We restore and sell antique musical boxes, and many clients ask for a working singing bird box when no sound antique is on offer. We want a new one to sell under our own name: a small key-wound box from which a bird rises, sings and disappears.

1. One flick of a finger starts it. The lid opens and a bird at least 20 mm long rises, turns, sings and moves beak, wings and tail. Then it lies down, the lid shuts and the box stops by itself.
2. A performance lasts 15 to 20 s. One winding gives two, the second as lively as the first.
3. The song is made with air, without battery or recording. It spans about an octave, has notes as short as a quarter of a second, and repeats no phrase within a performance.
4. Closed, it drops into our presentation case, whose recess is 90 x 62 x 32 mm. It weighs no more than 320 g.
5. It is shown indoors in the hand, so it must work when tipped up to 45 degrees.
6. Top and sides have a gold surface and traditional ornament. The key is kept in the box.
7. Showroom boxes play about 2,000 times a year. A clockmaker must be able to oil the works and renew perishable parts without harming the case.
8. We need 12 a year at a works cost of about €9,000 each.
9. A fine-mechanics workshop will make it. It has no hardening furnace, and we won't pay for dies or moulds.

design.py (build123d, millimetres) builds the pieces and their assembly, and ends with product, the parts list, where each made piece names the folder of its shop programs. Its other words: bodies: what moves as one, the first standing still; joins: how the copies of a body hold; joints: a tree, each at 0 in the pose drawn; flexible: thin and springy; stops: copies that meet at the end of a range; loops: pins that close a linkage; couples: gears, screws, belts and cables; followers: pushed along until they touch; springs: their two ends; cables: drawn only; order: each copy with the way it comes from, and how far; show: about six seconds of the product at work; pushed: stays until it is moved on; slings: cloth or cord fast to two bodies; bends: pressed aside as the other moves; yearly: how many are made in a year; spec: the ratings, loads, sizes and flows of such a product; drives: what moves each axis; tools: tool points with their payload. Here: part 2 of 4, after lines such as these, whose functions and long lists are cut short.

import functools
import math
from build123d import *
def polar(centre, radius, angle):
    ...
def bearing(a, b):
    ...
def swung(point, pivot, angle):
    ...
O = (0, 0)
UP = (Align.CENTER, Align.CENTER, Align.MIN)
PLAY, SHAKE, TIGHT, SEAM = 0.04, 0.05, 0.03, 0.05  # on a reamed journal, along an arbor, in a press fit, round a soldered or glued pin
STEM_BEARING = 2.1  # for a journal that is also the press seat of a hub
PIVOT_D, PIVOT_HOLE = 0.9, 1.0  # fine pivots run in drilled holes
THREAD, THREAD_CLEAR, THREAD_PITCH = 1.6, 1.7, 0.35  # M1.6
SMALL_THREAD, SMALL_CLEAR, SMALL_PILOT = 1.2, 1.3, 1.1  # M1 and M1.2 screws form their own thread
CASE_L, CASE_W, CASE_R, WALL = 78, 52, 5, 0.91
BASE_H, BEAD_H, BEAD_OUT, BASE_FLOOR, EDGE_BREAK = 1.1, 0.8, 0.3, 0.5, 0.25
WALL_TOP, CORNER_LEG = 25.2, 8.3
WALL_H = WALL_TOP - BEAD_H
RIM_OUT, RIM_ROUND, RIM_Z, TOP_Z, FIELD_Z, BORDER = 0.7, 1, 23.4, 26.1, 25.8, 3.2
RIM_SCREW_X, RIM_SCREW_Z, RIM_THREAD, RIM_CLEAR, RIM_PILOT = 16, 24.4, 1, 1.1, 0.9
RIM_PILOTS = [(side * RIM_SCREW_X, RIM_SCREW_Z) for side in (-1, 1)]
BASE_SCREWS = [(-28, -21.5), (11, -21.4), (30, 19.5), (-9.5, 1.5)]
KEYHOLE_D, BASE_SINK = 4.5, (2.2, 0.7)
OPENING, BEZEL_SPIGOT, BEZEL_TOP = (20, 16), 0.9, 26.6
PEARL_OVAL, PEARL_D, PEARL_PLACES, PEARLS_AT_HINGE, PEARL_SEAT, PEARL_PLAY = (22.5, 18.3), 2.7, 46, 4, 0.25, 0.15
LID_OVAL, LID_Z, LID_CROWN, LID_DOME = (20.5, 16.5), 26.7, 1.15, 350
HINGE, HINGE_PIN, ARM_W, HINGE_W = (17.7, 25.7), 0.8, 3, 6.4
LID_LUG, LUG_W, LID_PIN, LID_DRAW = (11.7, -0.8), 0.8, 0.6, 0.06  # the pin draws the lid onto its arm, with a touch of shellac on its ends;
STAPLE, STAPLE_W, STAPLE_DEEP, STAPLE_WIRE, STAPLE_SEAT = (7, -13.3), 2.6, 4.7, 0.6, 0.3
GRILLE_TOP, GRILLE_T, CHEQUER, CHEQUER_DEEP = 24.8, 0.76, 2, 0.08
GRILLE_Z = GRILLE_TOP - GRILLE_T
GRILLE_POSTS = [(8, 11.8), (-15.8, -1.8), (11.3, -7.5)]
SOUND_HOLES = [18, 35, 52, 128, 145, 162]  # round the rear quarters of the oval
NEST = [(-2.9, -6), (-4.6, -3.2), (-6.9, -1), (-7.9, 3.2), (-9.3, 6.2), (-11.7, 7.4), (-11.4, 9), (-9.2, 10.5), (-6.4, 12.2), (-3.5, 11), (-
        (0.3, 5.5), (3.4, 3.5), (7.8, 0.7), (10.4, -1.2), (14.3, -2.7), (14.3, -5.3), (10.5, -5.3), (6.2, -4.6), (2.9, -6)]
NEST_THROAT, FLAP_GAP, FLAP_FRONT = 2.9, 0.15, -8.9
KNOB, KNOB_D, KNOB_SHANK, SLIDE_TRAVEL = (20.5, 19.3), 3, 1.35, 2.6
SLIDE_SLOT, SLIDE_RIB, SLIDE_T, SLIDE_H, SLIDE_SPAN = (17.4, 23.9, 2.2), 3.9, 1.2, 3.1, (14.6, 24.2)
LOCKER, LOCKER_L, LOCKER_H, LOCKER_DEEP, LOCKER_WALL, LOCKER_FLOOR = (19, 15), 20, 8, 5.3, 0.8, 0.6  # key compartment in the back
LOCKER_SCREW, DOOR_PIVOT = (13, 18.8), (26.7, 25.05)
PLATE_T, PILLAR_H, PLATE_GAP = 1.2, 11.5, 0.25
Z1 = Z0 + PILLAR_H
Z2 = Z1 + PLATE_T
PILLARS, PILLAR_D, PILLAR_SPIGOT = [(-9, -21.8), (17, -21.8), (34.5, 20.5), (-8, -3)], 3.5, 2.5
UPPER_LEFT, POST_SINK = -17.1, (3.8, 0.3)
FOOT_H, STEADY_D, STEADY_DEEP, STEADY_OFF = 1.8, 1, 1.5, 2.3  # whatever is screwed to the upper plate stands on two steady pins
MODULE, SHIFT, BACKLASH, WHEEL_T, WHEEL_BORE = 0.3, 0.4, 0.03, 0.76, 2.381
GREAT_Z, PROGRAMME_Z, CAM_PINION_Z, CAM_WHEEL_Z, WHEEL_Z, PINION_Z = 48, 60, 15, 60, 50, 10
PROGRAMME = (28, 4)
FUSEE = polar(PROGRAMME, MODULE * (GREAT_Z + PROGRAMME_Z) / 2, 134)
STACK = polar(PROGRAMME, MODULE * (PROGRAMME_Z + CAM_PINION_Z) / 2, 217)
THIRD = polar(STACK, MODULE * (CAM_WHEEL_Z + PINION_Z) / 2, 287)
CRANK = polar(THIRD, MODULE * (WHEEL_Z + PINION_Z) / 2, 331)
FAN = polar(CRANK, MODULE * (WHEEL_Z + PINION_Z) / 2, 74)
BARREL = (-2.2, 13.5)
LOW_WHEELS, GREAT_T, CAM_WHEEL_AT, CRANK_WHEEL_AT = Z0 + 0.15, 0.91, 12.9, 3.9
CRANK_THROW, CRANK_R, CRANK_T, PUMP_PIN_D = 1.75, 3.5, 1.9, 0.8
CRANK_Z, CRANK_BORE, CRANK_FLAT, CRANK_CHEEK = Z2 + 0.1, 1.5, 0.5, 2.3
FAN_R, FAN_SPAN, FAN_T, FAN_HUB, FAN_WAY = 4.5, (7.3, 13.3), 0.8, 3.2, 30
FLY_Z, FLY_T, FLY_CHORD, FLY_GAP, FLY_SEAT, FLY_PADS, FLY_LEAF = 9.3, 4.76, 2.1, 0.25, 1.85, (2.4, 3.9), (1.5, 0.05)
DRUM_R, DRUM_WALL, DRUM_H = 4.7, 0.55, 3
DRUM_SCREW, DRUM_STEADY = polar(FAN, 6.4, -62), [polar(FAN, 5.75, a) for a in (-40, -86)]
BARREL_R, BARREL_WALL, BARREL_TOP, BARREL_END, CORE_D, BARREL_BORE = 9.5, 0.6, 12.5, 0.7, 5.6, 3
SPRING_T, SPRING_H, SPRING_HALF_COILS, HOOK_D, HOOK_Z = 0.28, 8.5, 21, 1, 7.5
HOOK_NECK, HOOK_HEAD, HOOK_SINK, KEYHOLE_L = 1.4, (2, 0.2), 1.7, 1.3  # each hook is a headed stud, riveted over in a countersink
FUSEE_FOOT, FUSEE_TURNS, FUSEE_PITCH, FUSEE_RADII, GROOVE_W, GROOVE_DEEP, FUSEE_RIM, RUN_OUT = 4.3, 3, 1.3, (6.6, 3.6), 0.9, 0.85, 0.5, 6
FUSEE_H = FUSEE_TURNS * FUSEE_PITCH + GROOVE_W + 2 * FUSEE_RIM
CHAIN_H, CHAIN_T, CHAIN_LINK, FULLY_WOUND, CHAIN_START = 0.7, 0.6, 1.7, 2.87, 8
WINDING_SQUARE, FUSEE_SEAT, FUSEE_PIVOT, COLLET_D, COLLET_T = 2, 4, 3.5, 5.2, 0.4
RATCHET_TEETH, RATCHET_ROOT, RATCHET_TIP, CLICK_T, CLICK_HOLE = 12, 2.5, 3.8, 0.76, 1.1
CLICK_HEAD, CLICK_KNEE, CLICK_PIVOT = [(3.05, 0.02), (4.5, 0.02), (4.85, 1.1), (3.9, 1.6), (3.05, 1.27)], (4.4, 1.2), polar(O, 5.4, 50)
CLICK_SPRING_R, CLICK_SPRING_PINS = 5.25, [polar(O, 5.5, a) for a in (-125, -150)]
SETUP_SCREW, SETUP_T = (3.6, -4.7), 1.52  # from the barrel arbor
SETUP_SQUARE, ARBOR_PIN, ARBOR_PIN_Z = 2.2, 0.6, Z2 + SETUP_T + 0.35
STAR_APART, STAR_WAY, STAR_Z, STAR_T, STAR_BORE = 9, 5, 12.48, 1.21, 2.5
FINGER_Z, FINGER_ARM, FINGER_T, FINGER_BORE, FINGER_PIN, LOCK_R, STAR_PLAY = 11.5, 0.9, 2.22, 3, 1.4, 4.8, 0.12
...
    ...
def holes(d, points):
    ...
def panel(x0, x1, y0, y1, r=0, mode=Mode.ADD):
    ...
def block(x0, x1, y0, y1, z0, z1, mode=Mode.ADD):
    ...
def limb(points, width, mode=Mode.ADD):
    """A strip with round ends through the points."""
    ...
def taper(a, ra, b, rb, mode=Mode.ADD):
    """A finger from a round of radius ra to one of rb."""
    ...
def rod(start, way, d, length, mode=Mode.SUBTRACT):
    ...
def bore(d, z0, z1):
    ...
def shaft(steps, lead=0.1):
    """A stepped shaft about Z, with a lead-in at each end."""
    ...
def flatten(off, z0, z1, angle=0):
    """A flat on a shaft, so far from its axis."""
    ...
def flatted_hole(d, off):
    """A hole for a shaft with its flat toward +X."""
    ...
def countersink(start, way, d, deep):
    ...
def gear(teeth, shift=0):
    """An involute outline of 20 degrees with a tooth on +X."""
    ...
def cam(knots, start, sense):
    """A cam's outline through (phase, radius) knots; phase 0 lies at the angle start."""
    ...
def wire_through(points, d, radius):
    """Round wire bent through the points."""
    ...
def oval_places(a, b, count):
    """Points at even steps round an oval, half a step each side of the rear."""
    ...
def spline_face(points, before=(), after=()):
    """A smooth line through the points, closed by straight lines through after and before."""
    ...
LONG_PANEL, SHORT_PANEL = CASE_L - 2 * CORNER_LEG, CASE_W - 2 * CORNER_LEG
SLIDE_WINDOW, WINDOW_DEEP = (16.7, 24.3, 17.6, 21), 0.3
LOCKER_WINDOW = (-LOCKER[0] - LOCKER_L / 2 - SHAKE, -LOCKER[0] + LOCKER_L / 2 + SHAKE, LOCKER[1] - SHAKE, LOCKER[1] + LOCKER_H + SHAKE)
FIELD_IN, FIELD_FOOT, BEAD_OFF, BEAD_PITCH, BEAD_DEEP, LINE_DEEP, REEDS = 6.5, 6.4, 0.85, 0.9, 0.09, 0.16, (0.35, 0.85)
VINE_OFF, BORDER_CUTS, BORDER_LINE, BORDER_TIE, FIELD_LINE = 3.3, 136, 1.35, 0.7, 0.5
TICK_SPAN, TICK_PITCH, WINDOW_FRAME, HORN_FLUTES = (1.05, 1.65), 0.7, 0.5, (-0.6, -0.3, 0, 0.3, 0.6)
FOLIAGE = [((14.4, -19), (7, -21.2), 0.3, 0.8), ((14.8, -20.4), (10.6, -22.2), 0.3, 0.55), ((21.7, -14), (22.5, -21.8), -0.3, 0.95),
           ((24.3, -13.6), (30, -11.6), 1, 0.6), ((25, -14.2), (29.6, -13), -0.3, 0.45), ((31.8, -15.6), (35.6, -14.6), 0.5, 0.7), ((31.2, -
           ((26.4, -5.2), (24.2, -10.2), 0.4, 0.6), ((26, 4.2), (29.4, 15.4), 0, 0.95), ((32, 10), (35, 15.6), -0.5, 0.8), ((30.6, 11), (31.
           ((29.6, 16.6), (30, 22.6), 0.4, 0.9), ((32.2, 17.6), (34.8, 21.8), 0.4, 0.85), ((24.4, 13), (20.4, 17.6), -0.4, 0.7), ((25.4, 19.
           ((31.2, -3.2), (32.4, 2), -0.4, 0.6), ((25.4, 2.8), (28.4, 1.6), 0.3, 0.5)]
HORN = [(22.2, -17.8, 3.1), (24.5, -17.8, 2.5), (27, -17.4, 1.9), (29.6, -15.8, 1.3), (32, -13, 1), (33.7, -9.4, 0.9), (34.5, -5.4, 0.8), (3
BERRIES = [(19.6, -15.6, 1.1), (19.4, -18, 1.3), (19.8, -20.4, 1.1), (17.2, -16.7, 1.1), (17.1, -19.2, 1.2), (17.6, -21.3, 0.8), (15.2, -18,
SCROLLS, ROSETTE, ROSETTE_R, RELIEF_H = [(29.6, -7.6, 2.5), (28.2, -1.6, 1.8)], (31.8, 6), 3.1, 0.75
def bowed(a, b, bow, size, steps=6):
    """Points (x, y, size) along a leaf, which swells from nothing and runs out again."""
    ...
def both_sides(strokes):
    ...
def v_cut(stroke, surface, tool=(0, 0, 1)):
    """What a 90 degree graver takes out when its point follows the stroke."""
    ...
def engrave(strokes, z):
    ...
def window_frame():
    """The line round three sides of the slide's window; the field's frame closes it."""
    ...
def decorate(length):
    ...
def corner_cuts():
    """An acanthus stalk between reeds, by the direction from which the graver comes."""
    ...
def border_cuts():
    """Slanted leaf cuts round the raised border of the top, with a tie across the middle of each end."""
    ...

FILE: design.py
def horn_cuts():
    """Flutes along the mouth of each cornucopia."""
    def on_horn(row, across, deep):
        x, y, wide = HORN[row]
        way = bearing(HORN[max(row - 1, 0)], HORN[row + 1])
        return (*polar(polar((x, y), 0.4 * (not row), way), across * wide, way + 90), FIELD_Z - 0.03 + RELIEF_H * math.tanh(wide) * (1 - across ** 2) - deep)
    return both_sides([[on_horn(row, across, deep) for row, deep in enumerate((0.1, 0.2, 0.16, 0))] for across in HORN_FLUTES])


def chequer_squares():
    count = math.ceil(OPENING[0] / CHEQUER)
    places = [((i + 0.5) * CHEQUER, (j + 0.5) * CHEQUER) for i in range(-count, count) for j in range(-count, count) if (i + j) % 2]
    return [(x, y) for x, y in places if math.hypot(x / (OPENING[0] - CHEQUER), y / (OPENING[1] - CHEQUER)) < 1 and all(math.dist((x, y), post) > CHEQUER for post in GRILLE_POSTS)]


def chequer():
    """Every other square is sunk and matt, in one pattern across grille and flap."""
    with BuildSketch(mode=Mode.PRIVATE) as square:
        RectangleRounded(CHEQUER, CHEQUER, 0.4)
    tile = extrude(square.sketch, amount=1, mode=Mode.PRIVATE)
    add([tile.translate((x, y, GRILLE_T - CHEQUER_DEEP)) for x, y in chequer_squares()], mode=Mode.SUBTRACT, clean=False)


def swelling(stroke):
    """A rounded ridge along points (x, y, half width), rooted under the field."""
    sections = []
    for a, (x, y, wide), b in zip(stroke[:1] + stroke, stroke, stroke[1:] + stroke[-1:]):
        left, right = ((*polar((x, y), wide + 0.12, bearing(a, b) + side), FIELD_Z - 0.1) for side in (90, -90))
        sections.append(Wire([Edge.make_three_point_arc(left, (x, y, FIELD_Z - 0.03 + RELIEF_H * math.tanh(wide)), right), Edge.make_line(right, left)]))
    return Solid.make_loft(sections)


def field_relief():
    """Cornucopias with fruit, ribbons, scrolls, rosettes, torches and foliage, the same to left and right."""
    petals = [(*polar(ROSETTE, 1.75, a), 0.65) for a in range(0, 360, 45)]
    ridges = [swelling(stroke) for stroke in both_sides([bowed(*leaf) for leaf in FOLIAGE] + [HORN])]
    balls = [Solid.make_sphere(1.25 * r, Plane((side * x, y, FIELD_Z - 0.7 * r)), angle1=25) for x, y, r in BERRIES + petals + [(*ROSETTE, 1)] for side in (1, -1)]
    rings = [Solid.make_torus(r, 0.5, Plane((side * x, y, FIELD_Z - 0.05))) for x, y, r in SCROLLS + [(*ROSETTE, ROSETTE_R)] for side in (1, -1)]
    return ridges + balls + rings


# ---------------------------------------------------------------- case

def case_outline(out, mode=Mode.ADD):
    RectangleRounded(CASE_L + 2 * out, CASE_W + 2 * out, CASE_R + out, mode=mode)


def make_base():
    with BuildPart() as base:
        with BuildSketch():
            case_outline(BEAD_OUT)
        extrude(amount=BEAD_H)
        chamfer(base.edges().group_by(Axis.Z)[0], EDGE_BREAK)
        with BuildSketch():
            case_outline(-WALL - SHAKE)
        extrude(amount=BASE_H)
        with BuildSketch(Plane.XY.offset(BASE_FLOOR)):  # hollowed between the rim and the pads
            case_outline(-WALL - 1.5)
            holes(5.5, BASE_SCREWS)
            holes(KEYHOLE_D + 2.5, [FUSEE])
        extrude(amount=BASE_H, mode=Mode.SUBTRACT)
        rod((*FUSEE, 0), (0, 0, 1), KEYHOLE_D, BASE_H)
        for at in BASE_SCREWS:
            rod((*at, 0), (0, 0, 1), SMALL_CLEAR, BASE_H)
            rod((*at, 0), (0, 0, 1), *BASE_SINK)
    return base.part


@functools.cache
def engraved_wall(length):
    """A panel lies face up: X along the wall, Y up from the floor, Z outward."""
    with BuildPart() as wall:
        block(-length / 2, length / 2, BEAD_H, WALL_TOP, 0, WALL)
        decorate(length)
    return wall.part


def rim_pilots():
    for point in RIM_PILOTS:
        rod((*point, 0), (0, 0, 1), RIM_PILOT, WALL)


def make_front_panel():
    with BuildPart() as front:
        add(engraved_wall(LONG_PANEL), clean=False)
        engrave(window_frame(), WALL)
        with BuildSketch(Plane.XY.offset(WALL)):
            panel(*SLIDE_WINDOW, r=0.4)
        extrude(amount=-WINDOW_DEEP, mode=Mode.SUBTRACT)
        with BuildSketch():
            panel(*SLIDE_SLOT[:2], KNOB[1] - SLIDE_SLOT[2] / 2, KNOB[1] + SLIDE_SLOT[2] / 2, r=0.4)
        extrude(amount=WALL, mode=Mode.SUBTRACT)
        rim_pilots()
    return front.part


def make_back_panel():
    with BuildPart() as back:
        add(engraved_wall(LONG_PANEL), clean=False)
        with BuildSketch():
            panel(*LOCKER_WINDOW, r=0.4)
        extrude(amount=WALL, mode=Mode.SUBTRACT)
        rim_pilots()
    return back.part


def make_end_panel():
    return engraved_wall(SHORT_PANEL)


def make_corner():
    """The front right corner, about the centre of its round."""
    with BuildPart() as corner:
        with BuildSketch(Plane.XY.offset(BEAD_H)):
            RectangleRounded(4 * CASE_R, 4 * CASE_R, CASE_R)
            RectangleRounded(4 * CASE_R - 2 * WALL, 4 * CASE_R - 2 * WALL, CASE_R - WALL, mode=Mode.SUBTRACT)
            panel(2 * CASE_R - CORNER_LEG, 2 * CASE_R, -2 * CASE_R, CORNER_LEG - 2 * CASE_R, mode=Mode.INTERSECT)
        add(extrude(amount=WALL_H, mode=Mode.PRIVATE).translate((-CASE_R, CASE_R, 0)))
        add([v_cut(stroke, lambda p: 0.08 + 1.7 * (CASE_R - math.hypot(max(p.X, 0), min(p.Y, 0))), (*polar(O, 1, angle), 0)) for angle, strokes in corner_cuts().items() for stroke in strokes], mode=Mode.SUBTRACT, clean=False)
    return corner.part


def hinge_notch():
    panel(-HINGE_W / 2 - 0.1, HINGE_W / 2 + 0.1, 10, HINGE[0] + 1.45, r=0.8, mode=Mode.SUBTRACT)


def top_blank():
    with BuildPart() as top:
        with BuildSketch(Plane.XY.offset(RIM_Z)):
            case_outline(RIM_OUT)
        extrude(amount=TOP_Z - RIM_Z)
        fillet(top.edges().group_by(Axis.Z)[-1], RIM_ROUND)
        chamfer(top.edges().group_by(Axis.Z)[0], EDGE_BREAK)
        with BuildSketch(Plane.XY.offset(RIM_Z)):
            case_outline(SHAKE)
        extrude(amount=WALL_TOP - RIM_Z, mode=Mode.SUBTRACT)
        with BuildSketch(Plane.XY.offset(FIELD_Z)):
            case_outline(RIM_OUT - BORDER)
        extrude(amount=1, mode=Mode.SUBTRACT)
        with BuildSketch(Plane.XY.offset(FIELD_Z - LINE_DEEP), mode=Mode.PRIVATE) as line:
            case_outline(RIM_OUT - BORDER - FIELD_LINE)
        with BuildSketch(Plane.XZ):
            with Locations((CASE_L / 2 + RIM_OUT - BORDER - FIELD_LINE, FIELD_Z - LINE_DEEP)):
                Polygon(O, (0.2, 0.2), (-0.2, 0.2), align=None)
        sweep(path=line.sketch.wire(), mode=Mode.SUBTRACT)
        with BuildSketch(Plane.XY.offset(RIM_Z)):
            Rectangle(2 * CASE_L, 2 * CASE_W)
            Ellipse(OPENING[0] + BEZEL_SPIGOT + SHAKE, OPENING[1] + BEZEL_SPIGOT + SHAKE, mode=Mode.SUBTRACT)
            hinge_notch()
        extrude(amount=5, mode=Mode.INTERSECT)
        for side in (-1, 1):
            rod((side * RIM_SCREW_X, -CASE_W, RIM_SCREW_Z), (0, 1, 0), RIM_CLEAR, 2 * CASE_W)
    return top.part


def make_top_plate():
    with BuildPart() as top:
        add(top_blank())
        add(field_relief(), clean=False)
        engrave(border_cuts(), TOP_Z)
        add([v_cut(stroke, lambda p: 0.24) for stroke in horn_cuts()], mode=Mode.SUBTRACT, clean=False)
    return top.part


def pearl_places():
    return oval_places(*PEARL_OVAL, PEARL_PLACES)[PEARLS_AT_HINGE // 2:-PEARLS_AT_HINGE // 2]


def make_bezel():
    with BuildPart() as bezel:
        with BuildSketch(Plane.XY.offset(FIELD_Z)):
            Ellipse(PEARL_OVAL[0] + 1.2, PEARL_OVAL[1] + 1.2)
            discs(PEARL_D + 0.7, pearl_places())
            panel(-5.6, 5.6, OPENING[1], PEARL_OVAL[1] + 1.7, r=0.8)
        extrude(amount=BEZEL_TOP - FIELD_Z)
        with BuildSketch(Plane.XY.offset(GRILLE_TOP)):
            Ellipse(OPENING[0] + BEZEL_SPIGOT, OPENING[1] + BEZEL_SPIGOT)
        extrude(amount=FIELD_Z - GRILLE_TOP)
        with BuildSketch(Plane.XY.offset(GRILLE_TOP)):
            Rectangle(CASE_L, CASE_W)
            Ellipse(*OPENING, mode=Mode.SUBTRACT)
            hinge_notch()
        extrude(amount=5, mode=Mode.INTERSECT)
        with BuildSketch(Plane.XY.offset(BEZEL_TOP)):
            discs(PEARL_D + PEARL_PLAY, pearl_places())
        extrude(amount=-PEARL_SEAT, mode=Mode.SUBTRACT)
    return bezel.part


def make_pearl():
    with BuildPart() as pearl:
        Sphere(PEARL_D / 2, arc_size1=0, align=UP)
    return pearl.part


def make_lid():
    """Lies as when shut, with its polished face on z = 0."""
    with BuildPart() as lid:
        with BuildSketch():
            Ellipse(*LID_OVAL)
        extrude(amount=2 * LID_CROWN)
        add(Solid.make_sphere(LID_DOME, Plane((0, 0, LID_CROWN - LID_DOME), z_dir=(1, 0, 0), x_dir=(0, 0, -1))), mode=Mode.INTERSECT)  # outer face
        for side in (-1, 1):
            block(side * (ARM_W / 2 + SHAKE), side * (ARM_W / 2 + SHAKE + LUG_W), LID_LUG[0] - 0.8, LID_LUG[0] + 0.8, 2 * LID_LUG[1], 0)
            rod((STAPLE[0] + side * STAPLE_W / 2, STAPLE[1], 0), (0, 0, 1), STAPLE_WIRE + SEAM, STAPLE_SEAT)
        rod((-ARM_W, *LID_LUG), (1, 0, 0), LID_PIN + SEAM, 2 * ARM_W)
    return lid.part


STAPLE_PATH = [(-STAPLE_W / 2, 0, STAPLE_SEAT), (-STAPLE_W / 2, 0, -STAPLE_DEEP), (STAPLE_W / 2, 0, -STAPLE_DEEP), (STAPLE_W / 2, 0, STAPLE_SEAT)]


def make_staple():
    with BuildPart() as staple:
        add(wire_through(STAPLE_PATH, STAPLE_WIRE, STAPLE_WIRE))
    return staple.part


ARM_EYE = (LID_Z + LID_LUG[1] - HINGE[1], HINGE[0] - LID_LUG[0])
ARM_HOLES = [(HINGE_PIN + 0.1, [O]), (LID_PIN + SEAM, [(ARM_EYE[0] - LID_DRAW, ARM_EYE[1])]), (CRANK_PIN + SEAM, [LID_CRANK])]


def make_lid_arm():
    """Seen from the right with the lid open, about the hinge."""
    with BuildPart() as arm:
        with BuildSketch(Plane.XY.offset(-ARM_W / 2)):
            Circle(0.95)
            limb([ARM_EYE, (ARM_EYE[0], 2.6)], -2 * LID_LUG[1])
            panel(ARM_EYE[0], ARM_EYE[0] - LID_LUG[1], ARM_EYE[1], ARM_EYE[1] - LID_LUG[1])  # the lid lies on the arm on both sides of its pin
            limb([(ARM_EYE[0], 3.4), (-1.6, 1.6), (-1.9, -1.2), LID_CRANK], 1.3)
            limb([O, (-1.7, 0.2)], 1.6)
            discs(2, [LID_CRANK])
            for d, points in ARM_HOLES:
                holes(d, points)
        extrude(amount=ARM_W)
    return arm.part


POST_BACK = (22, 24.8)


def make_hinge_post():  # seen from the right, about the hinge
    front, back = (y - HINGE[0] for y in POST_BACK)
    with BuildPart() as post:
        with BuildSketch(Plane.XY.offset(-HINGE_W / 2)):
            panel(front, back, Z2 - HINGE[1], WALL_TOP - 0.1 - HINGE[1])
            panel(0, back, -1.9, WALL_TOP - 0.1 - HINGE[1])
            limb([O, (0, -0.95)], 1.9)
            holes(HINGE_PIN + SEAM, [O])
        extrude(amount=HINGE_W)
        block(-2, front, -3, 2, -ARM_W / 2 - SHAKE, ARM_W / 2 + SHAKE, Mode.SUBTRACT)
        rod(((front + back) / 2, Z2 - HINGE[1], 0), (0, 1, 0), THREAD, FOOT_TAP)
        for side in (-1, 1):
            rod(((front + back) / 2, Z2 - HINGE[1], side * STEADY_OFF), (0, 1, 0), STEADY_D + SEAM, STEADY_DEEP)
    return post.part


def nest(gap):
    """The outline of the lying bird, less a gap all round."""
    inward = [polar(b, gap, bearing(a, c) - 90) for a, b, c in zip([(-NEST_THROAT, -9)] + NEST, NEST, NEST[1:] + [(NEST_THROAT, -9)])]
    front = FLAP_FRONT if gap else -20
    return spline_face(inward, [(inward[0][0], front)], [(inward[-1][0], front)])


def make_grille():
    with BuildPart() as grille:
        with BuildSketch():
            Ellipse(OPENING[0] + 0.5, OPENING[1] + 0.5)
            add(nest(0), mode=Mode.SUBTRACT)
            panel(-ARM_W / 2 - 0.3, ARM_W / 2 + 0.3, 13.2, 18, r=0.5, mode=Mode.SUBTRACT)
            panel(STAPLE[0] - 2.1, STAPLE[0] + 2.1, -18, STAPLE[1] + 0.9, r=0.5, mode=Mode.SUBTRACT)
            for angle in SOUND_HOLES:
                a = math.radians(angle)
                with Locations(((OPENING[0] + 0.5) * math.cos(a), (OPENING[1] + 0.5) * math.sin(a))):
                    Circle(2.3, mode=Mode.SUBTRACT)
            holes(SMALL_CLEAR, GRILLE_POSTS)
        extrude(amount=GRILLE_T)
        chequer()
    return grille.part


def make_flap():
    toe = TOE_TOP - GRILLE_Z
    with BuildPart() as flap:
        with BuildSketch():
            add(nest(FLAP_GAP))
        extrude(amount=GRILLE_T)
        chequer()
        with BuildSketch(Plane.YZ):  # heel and toe reach under the carrier
            panel(FLAP_FRONT, FLAP_FRONT + HEEL_T, toe, 0)
            panel(TOE_Y, FLAP_FRONT + HEEL_T, toe - TOE_T, toe)
        extrude(amount=HEEL_W / 2, both=True)
    return flap.part


def make_slide():
    """Lies like the front panel, with its rib outward; its foot reaches down to the stop lever."""
    with BuildPart() as slide:
        with BuildSketch(plan(KNOB)):
            panel(*SLIDE_SPAN, KNOB[1] - SLIDE_H / 2, KNOB[1] + SLIDE_H / 2, r=0.5)
            panel(SLIDE_SPAN[1] - 2, SLIDE_SPAN[1], Z2 + 0.1, KNOB[1], r=0.3)
        extrude(amount=-SLIDE_T)
        with BuildSketch(plan(KNOB)):
            panel(SLIDE_SLOT[0], SLIDE_SLOT[0] + SLIDE_RIB, KNOB[1] - SLIDE_SLOT[2] / 2 + PLAY, KNOB[1] + SLIDE_SLOT[2] / 2 - PLAY, r=0.45)
        extrude(amount=WALL - WINDOW_DEEP + 2 * PLAY)
        bore(KNOB_SHANK, -SLIDE_T, WALL)
    return slide.part


KNOB_RISE, KNOB_STEPS = 1.3, [(KNOB_SHANK - 0.03, -1.8, 0), (2.2, 0, 0.5)]


def make_knob():
    with BuildPart() as knob:
        with Locations((0, 0, KNOB_RISE)):
            Sphere(KNOB_D / 2)
        bore(KNOB_D, -1, 0)
        shaft(KNOB_STEPS, 0)
    return knob.part


def make_locker():  # lies with its mouth up: X along the back, Y up from the plate, z = 0 on the case's outer face
    with BuildPart() as locker:
        with BuildSketch():
            panel(-LOCKER_L / 2, LOCKER_L / 2, 0, LOCKER_H, r=0.45)
        extrude(amount=-LOCKER_DEEP)
        with BuildSketch():
            panel(LOCKER_WALL - LOCKER_L / 2, LOCKER_L / 2 - LOCKER_WALL, LOCKER_WALL, LOCKER_H - LOCKER_WALL, r=0.8)
        extrude(amount=LOCKER_FLOOR - LOCKER_DEEP, mode=Mode.SUBTRACT)
        x, z = LOCKER[0] - LOCKER_SCREW[0], LOCKER_SCREW[1] - CASE_W / 2
        block(x - 2, x + 2, 0, 1.8, z - 1.7, -LOCKER_DEEP)
        rod((x, 0, z), (0, 1, 0), SMALL_CLEAR, 2)
        rod((LOCKER[0] - DOOR_PIVOT[0], 0, DOOR_PIVOT[1] - CASE_W / 2), (0, 1, 0), HINGE_PIN + SEAM, LOCKER_H)
    return locker.part


DOOR_H = LOCKER_H - 2 * LOCKER_WALL - 0.8 * LEATHER_T  # a squeezed leather washer keeps the door where it is put


def make_door():  # seen from above, about its pin
    face, end = CASE_W / 2 - DOOR_PIVOT[1], LOCKER[0] - LOCKER_L / 2 + LOCKER_WALL + 0.15 - DOOR_PIVOT[0]
    with BuildPart() as door:
        with BuildSketch():
            Circle(face)
            panel(end, 0, face - 0.8, face)
            holes(HINGE_PIN + SEAM, [O])
        extrude(amount=DOOR_H)
        with BuildSketch(Plane.XZ):
            panel(end, 2, 0, DOOR_H, r=0.8)
        extrude(amount=2, both=True, mode=Mode.INTERSECT)
        rod((end, -1, DOOR_H / 2), (0, 1, 0), 2.4, 3)  # nail nick
    return door.part


def make_key():
    with BuildPart() as key:
        with BuildSketch():
            SlotOverall(8, 6.2)
            panel(0, 11.5, -(WINDING_SQUARE - 0.1) / 2, (WINDING_SQUARE - 0.1) / 2)
            SlotOverall(5, 3.2, mode=Mode.SUBTRACT)
        extrude(amount=WINDING_SQUARE - 0.1)
    return key.part


# ---------------------------------------------------------------- frame and motor

CHEST_SCREW = (WHISTLE_X, WINDPIPE_Y)
BRACKET_X = CARRIER_X[0] - SHAKE - BRACKET_T / 2
HINGE_SCREW = (0, sum(POST_BACK) / 2)
CARRIER_SCREWS = [(BRACKET_X, POST_Y + side * FOOT_SCREWS) for side in (-1, 1)] + [(COCK_SCREW, COCK_Y)]
STEADY_PINS = [polar(middle, side * STEADY_OFF, way) for middle, way in ((HINGE_SCREW, 0), ((BRACKET_X, POST_Y), 90), (CARRIER_SCREWS[2], 0)) for side in (-1, 1)]
LOWER_REAMED = [(2, [BARREL, PROGRAMME, STACK, SONG_PIVOT, SONG_ANCHOR, RESERVOIR_ANCHOR]), (PILLAR_SPIGOT, PILLARS), (FUSEE_PIVOT + 0.03, [FUSEE])]
LOWER_DRILLED = [(PIVOT_HOLE, [THIRD, CRANK, FAN]), (SMALL_PILOT, BASE_SCREWS), (2 + SEAM, CHEST_DOWELS)]
LOWER_LEAD_INS = [(1.5, [THIRD, CRANK, FAN]), (2.4, [BARREL, PROGRAMME, STACK, SONG_PIVOT]), (3.9, [FUSEE])]
SETUP_PIVOT = BARREL[0] + SETUP_SCREW[0], BARREL[1] + SETUP_SCREW[1]
UPPER_REAMED = [(2, [FUSEE, STACK, CRANK, STAR, ANCHOR, LIFT_ANCHOR, *GRILLE_POSTS]), (PILLAR_SPIGOT, PILLARS), (BARREL_BORE, [BARREL, LID_PIVOT, LIFT_PIVOT, SWIVEL_PIVOT, STOP_PIVOT, SETUP_PIVOT]), (3.5, [PROGRAMME])]
UPPER_DRILLED = [(PIVOT_HOLE, [THIRD, FAN]), (STEADY_D + SEAM, STEADY_PINS + DRUM_STEADY), (SMALL_PILOT, [LOCKER_SCREW]), (THREAD_CLEAR, [CHEST_SCREW, HINGE_SCREW, DRUM_SCREW])]
UPPER_MILLED = [(AIR_PIVOT, [SONG_PIVOT]), (3.9, FLAP_STEMS[:1]), (4.5, [swung(CONE, SONG_PIVOT, AIR_SWING / 2)]), (3, [swung(point, STOP_PIVOT, -1.5) for point in (DETENT, polar(STOP_EYE, 0.7, 90))])]
UPPER_LEAD_INS = [(1.5, [THIRD, FAN, SONG_PIVOT]), (2.2, [STACK, CRANK]), (2.5, [FUSEE]), (3, PILLARS), (3.7, [BARREL, PROGRAMME])]


def plate_outline():
    case_outline(-WALL - PLATE_GAP)
    panel(SLIDE_SPAN[0] - 0.8, SLIDE_SPAN[1] + 0.8, -30, WALL + SLIDE_T + 0.2 - CASE_W / 2, r=0.8, mode=Mode.SUBTRACT)


def lead_ins(mouths, z, way):
    """Countersinks on a plate's inner face guide the pivots home."""
    for d, points in mouths:
        for point in points:
            countersink((*point, z), (0, 0, way), d, 0.4)


def make_lower_plate():
    with BuildPart() as plate:
        with BuildSketch():
            plate_outline()
            for window in ((-34.5, -19.5, -18, 14), (-5, 7, -19.5, -8.5), (-5, 7.5, -1.2, 7)):
                panel(*window, r=2.5, mode=Mode.SUBTRACT)
            for d, points in LOWER_REAMED + LOWER_DRILLED:
                holes(d, points)
            holes(GUIDE_SEAT, FLAP_STEMS[:1])
        extrude(amount=PLATE_T)
        lead_ins(LOWER_LEAD_INS, PLATE_T, -1)
    return plate.part


def make_upper_plate():
    with BuildPart() as plate:
        with BuildSketch():
            plate_outline()
            panel(-CASE_L, UPPER_LEFT, -CASE_W, CASE_W, mode=Mode.SUBTRACT)
            panel(-15.4, -8, 2.5, 16.6, r=2, mode=Mode.SUBTRACT)  # the whistle's sound rises here
            for d, points in UPPER_REAMED + UPPER_DRILLED + UPPER_MILLED:
                holes(d, points)
            panel(-HEEL_W / 2 - 0.5, HEEL_W / 2 + 0.5, POST_Y - 1, FLAP_FRONT + HEEL_T + 0.25, r=0.8, mode=Mode.SUBTRACT)  # the flap's toe sinks here
            limb([polar(FLAP_STEMS[1], side * 0.15, bearing(*FLAP_STEMS)) for side in (-1, 1)], STEM_BEARING, Mode.SUBTRACT)
            holes(THREAD, CARRIER_SCREWS)
        extrude(amount=PLATE_T)
        for point in (STOP_PIVOT, SETUP_PIVOT):
            rod((*point, PLATE_T), (0, 0, -1), *POST_SINK)
        lead_ins(UPPER_LEAD_INS, 0, 1)
    return plate.part


def make_turned(steps, d=0, deep=None):
    """A stepped piece, with a bore right through or so deep from its top."""
    with BuildPart() as piece:
        shaft(steps)
        if d:
            bore(d, steps[-1][2] - deep if deep else steps[0][1], steps[-1][2])
    return piece.part


def make_pillar():
    return make_turned(PILLAR, THREAD, PILLAR_TAP)


def make_lever_post():
    return make_turned(LEVER_POST, THREAD)


def make_air_arbor():
    return make_turned(AIR_ARBOR)


def make_pitch_pipe():
    return make_turned(PITCH_PIPE, 2)


def make_pivot_post():
    return make_turned(PIVOT_POST, THREAD)


def pipe_steps(name):
    return [(PIPE_SEAT - SEAM, PIPE_FOOT, PIPE_FOOT + PIPES[name])]


def make_pipe(name):
    return make_turned(pipe_steps(name), 2)

def make_grille_post():
    return make_turned(GRILLE_POST, SMALL_PILOT, GRILLE_PILOT)


def make_anchor_post(name):
    return make_turned(ANCHOR_POSTS[name])


def make_shoulder_screw(steps=SHOULDER_SCREW):
    with BuildPart() as screw:
        shaft(steps)
        block(-2, 2, -SLOT_W / 2, SLOT_W / 2, steps[-1][2] - SLOT_DEEP, steps[-1][2], Mode.SUBTRACT)
    return screw.part


def make_pivot_screw():
    return make_shoulder_screw(PIVOT_SCREW)


BARREL_INSIDE = BARREL_R - BARREL_WALL
CHAIN_Z = FUSEE_FOOT + FUSEE_RIM + GROOVE_W / 2
CHAIN_OFF = CHAIN_Z + CHAIN_TURNS * FUSEE_PITCH
CHAIN_LAP = 150  # degrees of chain on the barrel


def groove_radius(turns):
    return FUSEE_RADII[0] + (FUSEE_RADII[1] - FUSEE_RADII[0]) * turns / FUSEE_TURNS


CHAIN_R, CHAIN_WRAP = groove_radius(CHAIN_TURNS) + CHAIN_H / 2, BARREL_R + CHAIN_H / 2
CHAIN_WAY = bearing(FUSEE, BARREL) - math.degrees(math.acos((CHAIN_R - CHAIN_WRAP) / math.dist(FUSEE, BARREL)))
FUSEE_AT = CHAIN_WAY - 360 * CHAIN_TURNS
FINGER_AT = STAR_WAY + FINGER_STOP + UNWOUND
FUSEE_PIN = polar(O, -FUSEE_PIN_R, FINGER_AT - FUSEE_AT)
BARREL_HOLES = [(HOOK_D + SEAM, 90, HOOK_Z), (HOOK_D, CHAIN_WAY + CHAIN_LAP, CHAIN_OFF)]
BARREL_HOOK_AT = math.sqrt(BARREL_INSIDE ** 2 - HOOK_NECK ** 2 / 4)
SPRING_HOOKS = {"Arbor hook": (CORE_D, SPRING_T + 0.02), "Barrel hook": (BARREL_R - BARREL_HOOK_AT, SPRING_T + SHAKE)}  # shank, neck


def make_barrel():
    with BuildPart() as barrel:
        shaft([(2 * BARREL_R, LOW_WHEELS, BARREL_TOP)])
        bore(2 * BARREL_INSIDE, LOW_WHEELS + BARREL_END, BARREL_TOP)
        bore(BARREL_COVER[0][0] - COVER_TIGHT, BARREL_TOP - BARREL_END, BARREL_TOP)
        bore(BARREL_BORE, 0, BARREL_TOP)
        for d, angle, z in BARREL_HOLES:
            rod((*polar(O, BARREL_R, angle), z), (*polar(O, -1, angle), 0), d, 2)
        countersink((0, BARREL_R, HOOK_Z), (0, -1, 0), HOOK_SINK, 0.4)
    return barrel.part


def make_barrel_cover():
    return make_turned(BARREL_COVER, BARREL_BORE)


def make_barrel_arbor():
    with BuildPart() as arbor:
        shaft(BARREL_ARBOR)
        with BuildSketch(Plane.XY.offset(Z2)):
            Circle(BARREL_BORE)
            RectangleRounded(SETUP_SQUARE - 0.03, SETUP_SQUARE - 0.03, 0.42, mode=Mode.SUBTRACT)
        extrude(amount=4, mode=Mode.SUBTRACT)
        rod((0, CORE_D / 2, HOOK_Z), (0, -1, 0), HOOK_D + SEAM, CORE_D)
        countersink((0, -CORE_D / 2, HOOK_Z), (0, 1, 0), HOOK_SINK, 0.4)
        rod((-SETUP_SQUARE, 0, ARBOR_PIN_Z), (1, 0, 0), ARBOR_PIN + SEAM, 2 * SETUP_SQUARE)
    return arbor.part


def hook_steps(name, riveted=False):
    """From the shoulder on z = 0; before riveting, the shank is longer by the metal that will fill the countersink."""
    (shank, neck), spread = SPRING_HOOKS[name], HOOK_SINK / HOOK_D
    spare = 0 if riveted else (HOOK_SINK - HOOK_D) * (spread ** 2 + spread - 2) / 6
    return [(HOOK_D, -shank - spare, 0), (HOOK_NECK, 0, neck), (HOOK_HEAD[0], neck, neck + HOOK_HEAD[1])]


def make_spring_hook(name, riveted=True):
    steps = hook_steps(name, riveted)
    with BuildPart() as hook:
        shaft(steps, 0)
        chamfer(hook.edges().group_by(Axis.Z)[-1], HOOK_HEAD[1] / 2)
        if riveted:
            with Locations((0, 0, steps[0][1])):
                Cone(HOOK_SINK / 2, HOOK_D / 2, (HOOK_SINK - HOOK_D) / 2, align=UP)
    return hook.part


def make_mainspring():
    """Half coils about two centres, with a keyhole for the hook near each end."""
    first, last = CORE_D / 2 + SPRING_T / 2 + 0.01, BARREL_INSIDE - SPRING_T / 2 - 0.01
    step, edges = (last - first) / (SPRING_HALF_COILS - 1), []
    for side in (-SPRING_T / 2, SPRING_T / 2):
        for k in range(SPRING_HALF_COILS):
            edges.append(Edge.make_three_point_arc(*(polar((-step * (k % 2), 0), first + k * step + side, 180 - 180 * k - a) for a in (0, 90, 180))))
    edges += [Edge.make_line((x - SPRING_T / 2, 0), (x + SPRING_T / 2, 0)) for x in (-first, last)]
    with BuildPart() as spring:
        extrude(Face(Wire(edges)), amount=SPRING_H / 2, both=True)
        for r, side in ((first, -1), (last, 1)):
            for d, along in ((HOOK_NECK + 0.1, 0), (HOOK_NECK + 0.05, KEYHOLE_L / 2), (HOOK_HEAD[0] + 0.1, KEYHOLE_L)):
                way, inside = 90 + side * math.degrees(along / r), math.sqrt((r - SPRING_T / 2) ** 2 - d * d / 4) - PLAY
                rod((*polar(O, inside, way), 0), (*polar(O, 1, way), 0), d, r + 0.7 * SPRING_T - inside)
    return spring.part


FUSEE_CONE = [(groove_radius(0) + GROOVE_DEEP, FUSEE_FOOT), (groove_radius(0) + GROOVE_DEEP, CHAIN_Z), (groove_radius(FUSEE_TURNS) + GROOVE_DEEP, CHAIN_Z + FUSEE_TURNS * FUSEE_PITCH), (groove_radius(FUSEE_TURNS) + GROOVE_DEEP, FUSEE_FOOT + FUSEE_H)]


def make_fusee():
    def groove(turns):
        r, z = groove_radius(turns), CHAIN_Z + turns * FUSEE_PITCH
        return Wire.make_polygon([(*polar(O, r + out, 360 * turns), z + side * GROOVE_W / 2) for out, side in ((0, -1), (1.3, -1), (1.3, 1), (0, 1))])
    with BuildPart() as fusee:
        with BuildSketch(Plane.XZ):
            Polygon((FUSEE_SEAT / 2, FUSEE_FOOT), *FUSEE_CONE, (FUSEE_SEAT / 2, FUSEE_FOOT + FUSEE_H), align=None)
        revolve(axis=Axis.Z)
        for half in range(2 * FUSEE_TURNS):
            add(Solid.make_loft([groove((half + k / 12) / 2) for k in range(13)]), mode=Mode.SUBTRACT)
        for turn in (0, FUSEE_TURNS):
            rod((groove_radius(turn) + RUN_OUT / 2 + 0.02, 0, CHAIN_Z + turn * FUSEE_PITCH - 0.4), (0, 0, 1), RUN_OUT, 0.8)
        rod((*polar(O, FUSEE_RADII[0] + 1, CHAIN_START), CHAIN_Z), (*polar(O, -1, CHAIN_START), 0), GROOVE_W, 2.2)
        rod((*FUSEE_PIN, FUSEE_FOOT + FUSEE_H), (0, 0, -1), FUSEE_PIN_D + SEAM, FUSEE_PIN_DEEP)
    return fusee.part


def make_chain():
    """Riveted links from the hook in the fusee's lowest turn to the hook in the barrel."""
    def on_fusee(turns):
        return (*polar(FUSEE, groove_radius(turns) + CHAIN_H / 2 + 0.09, FUSEE_AT + 360 * turns), CHAIN_Z + FUSEE_PITCH * turns)
    count = round(CHAIN_TURNS * 2 * math.pi * groove_radius(CHAIN_TURNS / 2) / CHAIN_LINK)
    rivets = [on_fusee(CHAIN_START / 360 + (CHAIN_TURNS - CHAIN_START / 360) * k / count) for k in range(count + 1)]
    laps = round(math.radians(CHAIN_LAP) * CHAIN_WRAP / CHAIN_LINK)
    wrap = [(*polar(BARREL, CHAIN_WRAP + 0.045, CHAIN_WAY + CHAIN_LAP * k / laps), CHAIN_OFF) for k in range(laps + 1)]
    free = round(math.dist(rivets[-1], wrap[0]) / CHAIN_LINK)
    rivets += [tuple(Vector(rivets[-1]) + (Vector(wrap[0]) - Vector(rivets[-1])) * (k / free)) for k in range(1, free)] + wrap
    rivets = [(*polar(rivets[0], 1, bearing(rivets[0], FUSEE)), rivets[0][2]), *rivets, (*polar(rivets[-1], 0.62, bearing(rivets[-1], BARREL)), CHAIN_OFF)]
    links = []
    for k, (a, b) in enumerate(zip(rivets, rivets[1:])):
        thick, high = (CHAIN_T, CHAIN_H) if k % 2 else (CHAIN_T / 2, CHAIN_H - 0.1)
        at = Location(((a[0] + b[0]) / 2, (a[1] + b[1]) / 2, (a[2] + b[2] - thick) / 2), (0, 0, bearing(a, b)))
        links.append(Solid.extrude(SlotCenterToCenter(math.dist(a[:2], b[:2]), high).face(), (0, 0, thick)).moved(at))
    with BuildPart() as chain:
        add(links[0].fuse(*links[1:]), clean=False)
    return chain.part


def make_fusee_arbor():
    with BuildPart() as arbor:
        shaft(FUSEE_ARBOR)
        block(-WINDING_SQUARE / 2, WINDING_SQUARE / 2, -WINDING_SQUARE / 2, WINDING_SQUARE / 2, 0, KEY_SOCKET, Mode.SUBTRACT)  # socket for the key
        bore(WINDING_SQUARE, 0, KEY_SOCKET + 1)
    return arbor.part


def make_collet():
    """Keeps the great wheel on the fusee arbor."""
    return make_turned(COLLET, FUSEE_PIVOT - TIGHT)


def ratchet_outline(sense):
    corners = [polar(O, r, sense * 360 * k / RATCHET_TEETH) for k in range(RATCHET_TEETH) for r in (RATCHET_TIP, RATCHET_ROOT)]
    Polygon(*corners[::sense], align=None)
    fillet([v for v in vertices() if Vector(v).length < RATCHET_ROOT + 0.1], 0.4)


def make_ratchet():
    with BuildPart() as ratchet:
        with BuildSketch():
            ratchet_outline(1)
            holes(FUSEE_SEAT, [O])
        extrude(amount=FUSEE_FOOT - RATCHET_Z)
    return ratchet.part


def make_setup_ratchet():
    with BuildPart() as ratchet:
        with BuildSketch():
            ratchet_outline(-1)
            RectangleRounded(SETUP_SQUARE, SETUP_SQUARE, 0.4, mode=Mode.SUBTRACT)
        extrude(amount=SETUP_T)
    return ratchet.part


def make_click():
    with BuildPart() as click:
        with BuildSketch(plan(CLICK_PIVOT)):
            Polygon(*CLICK_HEAD, align=None)
            taper(CLICK_PIVOT, 1.1, CLICK_KNEE, 0.5)
            holes(CLICK_HOLE, [CLICK_PIVOT])
        extrude(amount=CLICK_T)
    return click.part


def make_setup_click():
    knee, *head = ((x, -y) for x, y in (CLICK_KNEE, *CLICK_HEAD[::-1]))
    with BuildPart() as click:
        with BuildSketch(plan(SETUP_SCREW)):
            Polygon(*head, align=None)
            taper(SETUP_SCREW, 1.9, knee, 0.5)
            holes(STOP_BORE, [SETUP_SCREW])
        extrude(amount=SETUP_T)
    return click.part


def make_click_spring():
    with BuildPart() as spring:
        with BuildSketch():
            SlotArc(Edge.make_three_point_arc(*(polar(O, CLICK_SPRING_R + out, a) for a, out in ((-125, 0.35), (-55, 0.6), (17, -0.2)))), 0.35)
            limb(CLICK_SPRING_PINS, 1.6)
            holes(BIRD_PIN + SEAM, CLICK_SPRING_PINS)
        extrude(amount=0.61)
    return spring.part


def make_stop_finger():
    """Its pin lies on +X; the crescent locks the star between two steps."""
    with BuildPart() as finger:
        with BuildSketch():
            Circle(LOCK_R)
            taper(O, 3, (STAR_R, 0), FINGER_PIN / 2 + 0.2)
        extrude(amount=FINGER_ARM)
        with BuildSketch():
            Circle(LOCK_R)
            holes(2 * (STAR_R + 3 * STAR_PLAY), [(STAR_APART, 0)])
            discs(FINGER_PIN, [(STAR_R, 0)])
        extrude(amount=FINGER_T)
        bore(FINGER_BORE, 0, FINGER_T)
        rod((-FUSEE_PIN_R, 0, 0), (0, 0, 1), FUSEE_PIN_D + SEAM, FINGER_T)
    return finger.part


def make_star():
    """Three hollows and two slots; the fusee lies toward -X."""
    with BuildPart() as star:
        with BuildSketch():
            Circle(STAR_R)
            holes(2 * (LOCK_R + STAR_PLAY), [polar(O, STAR_APART, angle) for angle in (180, 270, 360)])
            for angle in (225, 315):
                limb([polar(O, STAR_APART - STAR_R, angle), polar(O, STAR_APART, angle)], FINGER_PIN + 2 * STAR_PLAY, Mode.SUBTRACT)
            holes(STAR_BORE, [O])
        extrude(amount=STAR_T)
    return star.part


def make_star_stud():
    return make_turned(STAR_STUD)


# ---------------------------------------------------------------- train

def make_wheel(teeth, shift, thick, bore_d, hub, pins, flat=0, recess=0, cut=True):
    """A wheel, crossed out to four spokes outside its hub; uncut, its blank."""
    with BuildPart() as wheel:
        with BuildSketch():
            add(gear(teeth, shift)) if cut else Circle(tip_d(teeth, shift) / 2)
            add(flatted_hole(bore_d, flat), mode=Mode.SUBTRACT) if flat else holes(bore_d, [O])
            for d, points in pins:
                holes(d, points)
        extrude(amount=thick)
        if recess:
            bore(recess, 0, COLLET[0][2] + 0.02 - LOW_WHEELS)
        if hub:
            with BuildSketch() as crossings:
                Circle(tip_d(teeth, shift) / 2 - 1.6)
                Circle(hub, mode=Mode.SUBTRACT)
                with PolarLocations(0, 2, angular_range=180):
                    Rectangle(30, 2.2 if pins else 1.2, mode=Mode.SUBTRACT)
                fillet(crossings.vertices(), 0.8)
            extrude(amount=thick, mode=Mode.SUBTRACT)
    return wheel.part


GREAT_PINS = [(1 + SEAM, [CLICK_PIVOT]), (BIRD_PIN + SEAM, CLICK_SPRING_PINS)]
WHEELS = {"Great wheel": (GREAT_Z, 0, GREAT_T, FUSEE_SEAT, 0, GREAT_PINS, 0, COLLET_D + 0.2), "Programme wheel": (PROGRAMME_Z, -0.2, GREAT_T, 3, 3, [], CONTROL_FLAT),
          "Cam wheel": (CAM_WHEEL_Z, -SHIFT, WHEEL_T, WHEEL_BORE, 2.8, [(1 + SEAM, [(CAM_PIN_R, 0)])], CAM_FLAT), "Train wheel": (WHEEL_Z, -SHIFT, WHEEL_T, WHEEL_BORE, 2.3, [])}
# Flats time the song: the train is put in mesh with the flats of programme arbor and cam arbor both to the right.
GREAT_AT, CAM_ARBOR_AT = meshing(PROGRAMME, PROGRAMME_Z, -PHASE, FUSEE, GREAT_Z), meshing(PROGRAMME, PROGRAMME_Z, -PHASE, STACK, CAM_PINION_Z)
THIRD_AT, CRANK_AT, FAN_AT = meshing(STACK, CAM_WHEEL_Z, STACK_PHASE, THIRD, PINION_Z), meshing(THIRD, WHEEL_Z, 0, CRANK, PINION_Z), meshing(CRANK, WHEEL_Z, 0, FAN, PINION_Z)
PINIONS = {"Cam arbor": (CAM_ARBOR, CAM_PINION_Z, 0.2, 0, (CAM_FLAT, CAM_WHEEL_AT, Z2, STACK_PHASE - CAM_ARBOR_AT)), "Third arbor": (THIRD_ARBOR, PINION_Z, SHIFT),
           "Crank arbor": (CRANK_ARBOR, PINION_Z, SHIFT, 0, (CRANK_FLAT, CRANK_Z + 0.2, ROD_Z, -90 - CRANK_AT)), "Fan arbor": (FAN_ARBOR, PINION_Z, SHIFT), "Stem": (STEM, STEM_Z, STEM_SHIFT, STEM_BORE)}


def make_pinion(steps, teeth, shift, bore_d=0, flat=()):
    """An arbor with the leaves cut in its widest step."""
    d, z0, z1 = max(steps)
    with BuildPart() as pinion:
        shaft(steps, 0 if bore_d else 0.1)
        with BuildSketch(Plane.XY.offset(z0)):
            Circle(d)
            add(gear(teeth, shift), mode=Mode.SUBTRACT)
        extrude(amount=z1 - z0, mode=Mode.SUBTRACT)
        if bore_d:
            bore(bore_d, steps[0][1], steps[-1][2])
        if flat:
            flatten(*flat)
    return pinion.part


def make_fan():
    """Two pads carry the fly springs; the detent catches the blade above them."""
    with BuildPart() as fan:
        with BuildSketch():
            Rectangle(2 * FAN_R, FAN_T)
            Circle(FAN_HUB / 2)
        extrude(amount=FAN_SPAN[1] - FAN_SPAN[0])
        with BuildSketch():
            Rectangle(2 * FLY_PADS[1], FAN_HUB)
            for side in (-1, 1):
                panel(-side * FLY_PADS[0], -side * FLY_PADS[1], 0, side * FLY_SEAT)
        extrude(amount=FLY_Z + FLY_LEAF[0] / 2 - FAN_SPAN[0])
        bore(2, 0, FAN_SPAN[1])
    return fan.part


def make_fly_weight():
    """About the fan's axis; its pad is soldered to the free end of the leaf."""
    with BuildPart() as weight:
        with BuildSketch():
            panel(-DRUM_R, DRUM_R, FLY_CHORD, DRUM_R)
            panel(FLY_PADS[0], DRUM_R, FLY_SEAT + FLY_LEAF[1], DRUM_R)
            Circle(DRUM_R - FLY_GAP, mode=Mode.INTERSECT)
        extrude(amount=FLY_T)
    return weight.part


DRUM_Z = FLY_Z - DRUM_H / 2


def make_drum():
    """A ring that hangs by one leg from the upper plate."""
    with BuildPart() as drum:
        with BuildSketch():
            Circle(DRUM_R + DRUM_WALL)
        extrude(amount=DRUM_H)
        with BuildSketch(plan(FAN)):
            for point in DRUM_STEADY:
                taper(DRUM_SCREW, 1.6, point, 0.95)
        extrude(amount=Z1 - DRUM_Z)
        bore(2 * DRUM_R, 0, Z1)
        for d, deep, (x, y) in ((THREAD, FOOT_TAP, DRUM_SCREW), *((STEADY_D + SEAM, STEADY_DEEP, point) for point in DRUM_STEADY)):
            rod((x - FAN[0], y - FAN[1], Z1 - DRUM_Z), (0, 0, -1), d, deep)
    return drum.part


def make_crank_disc():
    """A set screw in its cheek bears on the arbor's flat."""
    with BuildPart() as disc:
        with BuildSketch():
            Circle(CRANK_R)
            panel(-CRANK_R, -CRANK_CHEEK, -CRANK_R, CRANK_R, mode=Mode.SUBTRACT)
            holes(CRANK_BORE, [O])
            holes(PUMP_PIN_D + SEAM, [(CRANK_THROW, 0)])
        extrude(amount=CRANK_T)
        rod((-CRANK_CHEEK, 0, CRANK_T / 2), (1, 0, 0), SMALL_PILOT, CRANK_CHEEK)
    return disc.part


def make_pump_rod():
    with BuildPart() as pump_rod:
        with BuildSketch(plan(CRANK_PIN_AT)):
            limb([CRANK_PIN_AT, (22, PUMP_PIN[1] + 2.2), (14, PUMP_PIN[1] + 0.5), PUMP_PIN], 1.2)
        extrude(amount=ROD_T)
        with BuildSketch(plan(CRANK_PIN_AT)):
            discs(2 * HUB_R, [CRANK_PIN_AT, PUMP_PIN])
        extrude(amount=HUB_H)
        with BuildSketch(plan(CRANK_PIN_AT)):
            discs(PUMP_PIN_D + 0.1, [CRANK_PIN_AT, PUMP_PIN])
        extrude(amount=HUB_H, mode=Mode.SUBTRACT)
    return pump_rod.part


def make_pump_collar():
    return make_turned(PUMP_COLLAR, PUMP_PIN_D + SEAM)


# ---------------------------------------------------------------- cams and levers

def make_programme_arbor():
    with BuildPart() as arbor:
        shaft(PROGRAMME_ARBOR)
        flatten(CONTROL_FLAT - TIGHT, CONTROL_Z, 30)
        flatten(CONTROL_FLAT, 0, PROGRAMME_ARBOR[1][2])
        bore(THREAD, PROGRAMME_ARBOR[-1][2] - PROGRAMME_TAP, 30)
    return arbor.part


def make_control_cam(name):
    nose, knots = CONTROL_CAMS[name]
    with BuildPart() as control:
        with BuildSketch():
            add(cam(knots, bearing(PROGRAMME, nose), 1))
        extrude(amount=CONTROL_T)
        extrude(flatted_hole(CONTROL_BORE + 0.02, CONTROL_FLAT), amount=CONTROL_T, mode=Mode.SUBTRACT)
    return control.part


def make_stop_cam():
    with BuildPart() as stop:
        with BuildSketch(plan(PROGRAMME)):
            discs(2 * STOP_HIGH, [PROGRAMME])
            limb([STOP_NOSE, swung(STOP_NOSE, STOP_PIVOT, -STOP_DROP)], STOP_NOTCH, Mode.SUBTRACT)
        extrude(amount=CONTROL_T)
        extrude(flatted_hole(CONTROL_BORE + 0.02, CONTROL_FLAT), amount=CONTROL_T, mode=Mode.SUBTRACT)
    return stop.part


SNAIL_LEAD = math.degrees(math.acos((math.dist(PROGRAMME, STACK) ** 2 + SNAIL_RADII[1] ** 2 - SLEEVE_FLANGE ** 2) / (2 * math.dist(PROGRAMME, STACK) * SNAIL_RADII[1])))
SNAIL_RAMPS = [bearing(PROGRAMME, STACK) + angle for angle in (90 + SNAIL_LEAD, 180 + SNAIL_LEAD, 270 + SNAIL_LEAD, 360 - SNAIL_LEAD)]
SNAIL_T = SNAIL_LOW - LOW_WHEELS - GREAT_T


def make_snail():
    """A crown of three steps that lift the stack by one cam each, and a drop at the end of the song."""
    *rises, end = SNAIL_RAMPS
    knots = [(angle + side * SNAIL_RAMP / 2, SNAIL_T + CAM_T * (step + (side + 1) / 2)) for step, angle in enumerate(rises) for side in (-1, 1)]
    knots = [(knots[0][0] - SNAIL_RAMP / 4, SNAIL_T - CAM_T / 4), *knots[1:], (end - SNAIL_RAMP / 2, knots[-1][1]), (end + SNAIL_RAMP * 0.6, SNAIL_T - 0.3 * CAM_T)]
    with BuildPart() as snail:
        with BuildSketch():
            Circle(SNAIL_RADII[1])
            Circle(SNAIL_RADII[0], mode=Mode.SUBTRACT)
        extrude(amount=SNAIL_T + 4 * CAM_T)
        add(Solid.make_loft([Wire.make_polygon([(*polar(O, r, a), z) for r, z in ((5, -1), (13, -1), (13, high), (5, high))]) for a, high in knots], ruled=True), mode=Mode.INTERSECT)
        shaft([(2 * SNAIL_RADII[1], 0, SNAIL_T), (5, SNAIL_T, PROGRAMME_ARBOR[1][2] - LOW_WHEELS - GREAT_T)], 0)
        extrude(flatted_hole(3, CONTROL_FLAT), amount=3, mode=Mode.SUBTRACT)
    return snail.part


def make_sleeve():
    with BuildPart() as sleeve:
        shaft(SLEEVE, 0)
        bore(SLEEVE_BORE, 0, Z1)
        bore(SPRING_WELL, WELL_FLOOR, Z1)
    return sleeve.part


def make_song_cam(knots, nose):
    with BuildPart() as song_cam:
        with BuildSketch():
            add(cam(knots, bearing(STACK, nose), -1))
            holes(CAM_BORE, [O])
            holes(CAM_PIN_HOLE, [(CAM_PIN_R, 0)])
        extrude(amount=CAM_T)
    return song_cam.part


def make_pitch_cam(turn):
    return make_song_cam(PITCH_TUNES[turn], PITCH_NOSE)


def make_air_cam(turn):
    low, high = AIR_RADII
    notes = [(first + k * length, length) for first, count, length in AIR_TUNES[turn] for k in range(count)]
    return make_song_cam([knot for at, length in notes for knot in ((at + 0.5, low), (at + 7.5, high), (at + length - 6, high), (at + length - 1.5, low))], AIR_NOSE)


def lever_hub(pivot, high, d=2, wall=0.6):
    with BuildSketch(plan(pivot)) as hub:
        discs(d + 2 * wall, [pivot])
    extrude(hub.sketch, amount=high)
    bore(d, 0, high)


def spring_eye(at):
    discs(2 * EYE_R, [at])
    holes(EYE_HOLE, [at])


def hook_notch(pivot, eye, anchor):
    """Lowers the web of a thick lever's eye, so that the spring's loop goes round it."""
    with BuildSketch(plan(pivot, LEVER_T), mode=Mode.PRIVATE) as notch:
        limb([eye, polar(eye, 2 * EYE_R, bearing(eye, anchor))], 0.9)
    extrude(notch.sketch, amount=FORK_H, mode=Mode.SUBTRACT)


def song_finger(nose, back):
    """A thin finger that reaches between the cams, from a knee so many degrees behind its nose."""
    knee = polar(SONG_PIVOT, SONG_ARM - 0.4, bearing(SONG_PIVOT, nose) - back)
    taper(knee, 0.65, nose, SONG_NOSE)
    limb([SONG_PIVOT, knee], 1.2)


def on_leaf(name, along, inward):
    tip, way, side, _ = LEAVES[name]
    return polar(polar(tip, along, way), inward, way - 90 * side)


def leaf_seat(name):
    """The pad to which a fork spring is soldered; gives its middle."""
    with Locations(on_leaf(name, LEAF_L - LEAF_ROOT / 2, 0.7)):
        Rectangle(LEAF_ROOT, 1.4, rotation=LEAVES[name][1])
    return on_leaf(name, LEAF_L - LEAF_ROOT / 2, 0.75)


def make_leaf(name):
    length, high, thick = LEAF_SECTIONS[name]
    with BuildPart() as leaf:
        with BuildSketch():
            panel(0, length, -high / 2, high / 2, r=0.2)
        extrude(amount=thick)
    return leaf.part


def make_pitch_lever():
    """Two lugs on its jaw keep the piston rod's upright from falling over."""
    jaw = VALVE_ROD - LEAF_PRESS + 0.01 + LEVER_W / 2
    with BuildPart() as lever:
        with BuildSketch(plan(SONG_PIVOT)):
            song_finger(PITCH_NOSE, 28)
        extrude(amount=NOSE_T)
        with BuildSketch(plan(SONG_PIVOT)):
            limb([SONG_PIVOT, leaf_seat("piston"), on_leaf("piston", LEAF_L - LEAF_ROOT, jaw), on_leaf("piston", 0.3, jaw)], LEVER_W)
            for along in (-0.2, 3.1):
                limb([on_leaf("piston", along, jaw), on_leaf("piston", along, 0.3)], 0.4)
            spring_eye(PITCH_EYE)
        extrude(amount=LEVER_T)
        lever_hub(SONG_PIVOT, LEVER_T, PITCH_SEAT)
    return lever.part


AIR_TIP = (WHISTLE_X - 0.1, VALVE_END - 0.7 - 1.05)


def make_air_lever():
    with BuildPart() as lever:
        with BuildSketch(plan(SONG_PIVOT)):
            song_finger(AIR_NOSE, 15)
        extrude(amount=NOSE_T)
        with BuildSketch(plan(SONG_PIVOT)):
            limb([SONG_PIVOT, CONE, (-12, -15.2), AIR_TIP], 1.4)
            discs(2.8, [CONE])
            holes(CONE_SHANK, [CONE])
            spring_eye(AIR_EYE)
        extrude(amount=AIR_LEVER_T)
        lever_hub(SONG_PIVOT, AIR_LEVER_T, wall=0.9)
        hook_notch(SONG_PIVOT, AIR_EYE, SONG_ANCHOR)
    return lever.part


CONE_RISE = CONE_R * math.tan(math.radians(CONE_SLOPE))
CONE_STEPS = [(CONE_SHANK - 0.03, AIR_LEVER_Z, AIR_LEVER_Z + AIR_LEVER_T), (2, AIR_LEVER_Z + AIR_LEVER_T, CONE_APEX - CONE_RISE - 0.5), (2 * CONE_R, CONE_APEX - CONE_RISE - 0.5, CONE_APEX - CONE_RISE)]


def make_beak_cone():
    with BuildPart() as cone:
        shaft(CONE_STEPS, 0)
        with Locations((0, 0, CONE_APEX - CONE_RISE)):
            Cone(CONE_R, CONE_TIP, CONE_RISE * (1 - CONE_TIP / CONE_R), align=UP)
    return cone.part


def tooth(nose, out):
    """A lever's tooth on a control cam; gives its root."""
    root = polar(nose, out, bearing(PROGRAMME, nose))
    taper(root, 0.8, nose, NOSE_R)
    return root


def prong(*points):
    """The stiff jaw of a fork, whose round end bears on the crank pin. It is set by bending until the lid just shuts or the bird just lies."""
    discs(2 * PRONG_R, points[:1])
    limb(points, 0.9)


def make_lid_lever():
    with BuildPart() as lever:
        with BuildSketch(plan(LID_PIVOT)):
            heel = leaf_seat("lid")
            limb([LID_PIVOT, tooth(LID_NOSE, 2.1), LID_EYE, heel], LEVER_W)
            prong(LID_PRONG, on_leaf("lid", 3, 1.6), heel)
            spring_eye(LID_EYE)
        extrude(amount=FORK_H)
        lever_hub(LID_PIVOT, FORK_H, PIPE_SEAT)
        hook_notch(LID_PIVOT, LID_EYE, ANCHOR)
    return lever.part

def make_lift_lever():
    knee = polar(LIFT_EYE, 0.7, -60)
    with BuildPart() as lever:
        with BuildSketch(plan(LIFT_PIVOT)):
            heel = leaf_seat("carrier")
            prong(LIFT_PRONG, on_leaf("carrier", 3.6, 1.9), heel)
        extrude(amount=FORK_H)
        with BuildSketch(plan(LIFT_PIVOT)):
            limb([LIFT_PIVOT, tooth(LIFT_NOSE, 2.3), (22, -5.5), knee], STOUT_W)
            limb([knee, heel], LEVER_W)
            spring_eye(LIFT_EYE)
        extrude(amount=LEVER_T)
        lever_hub(LIFT_PIVOT, FORK_H, PIPE_SEAT)
    return lever.part
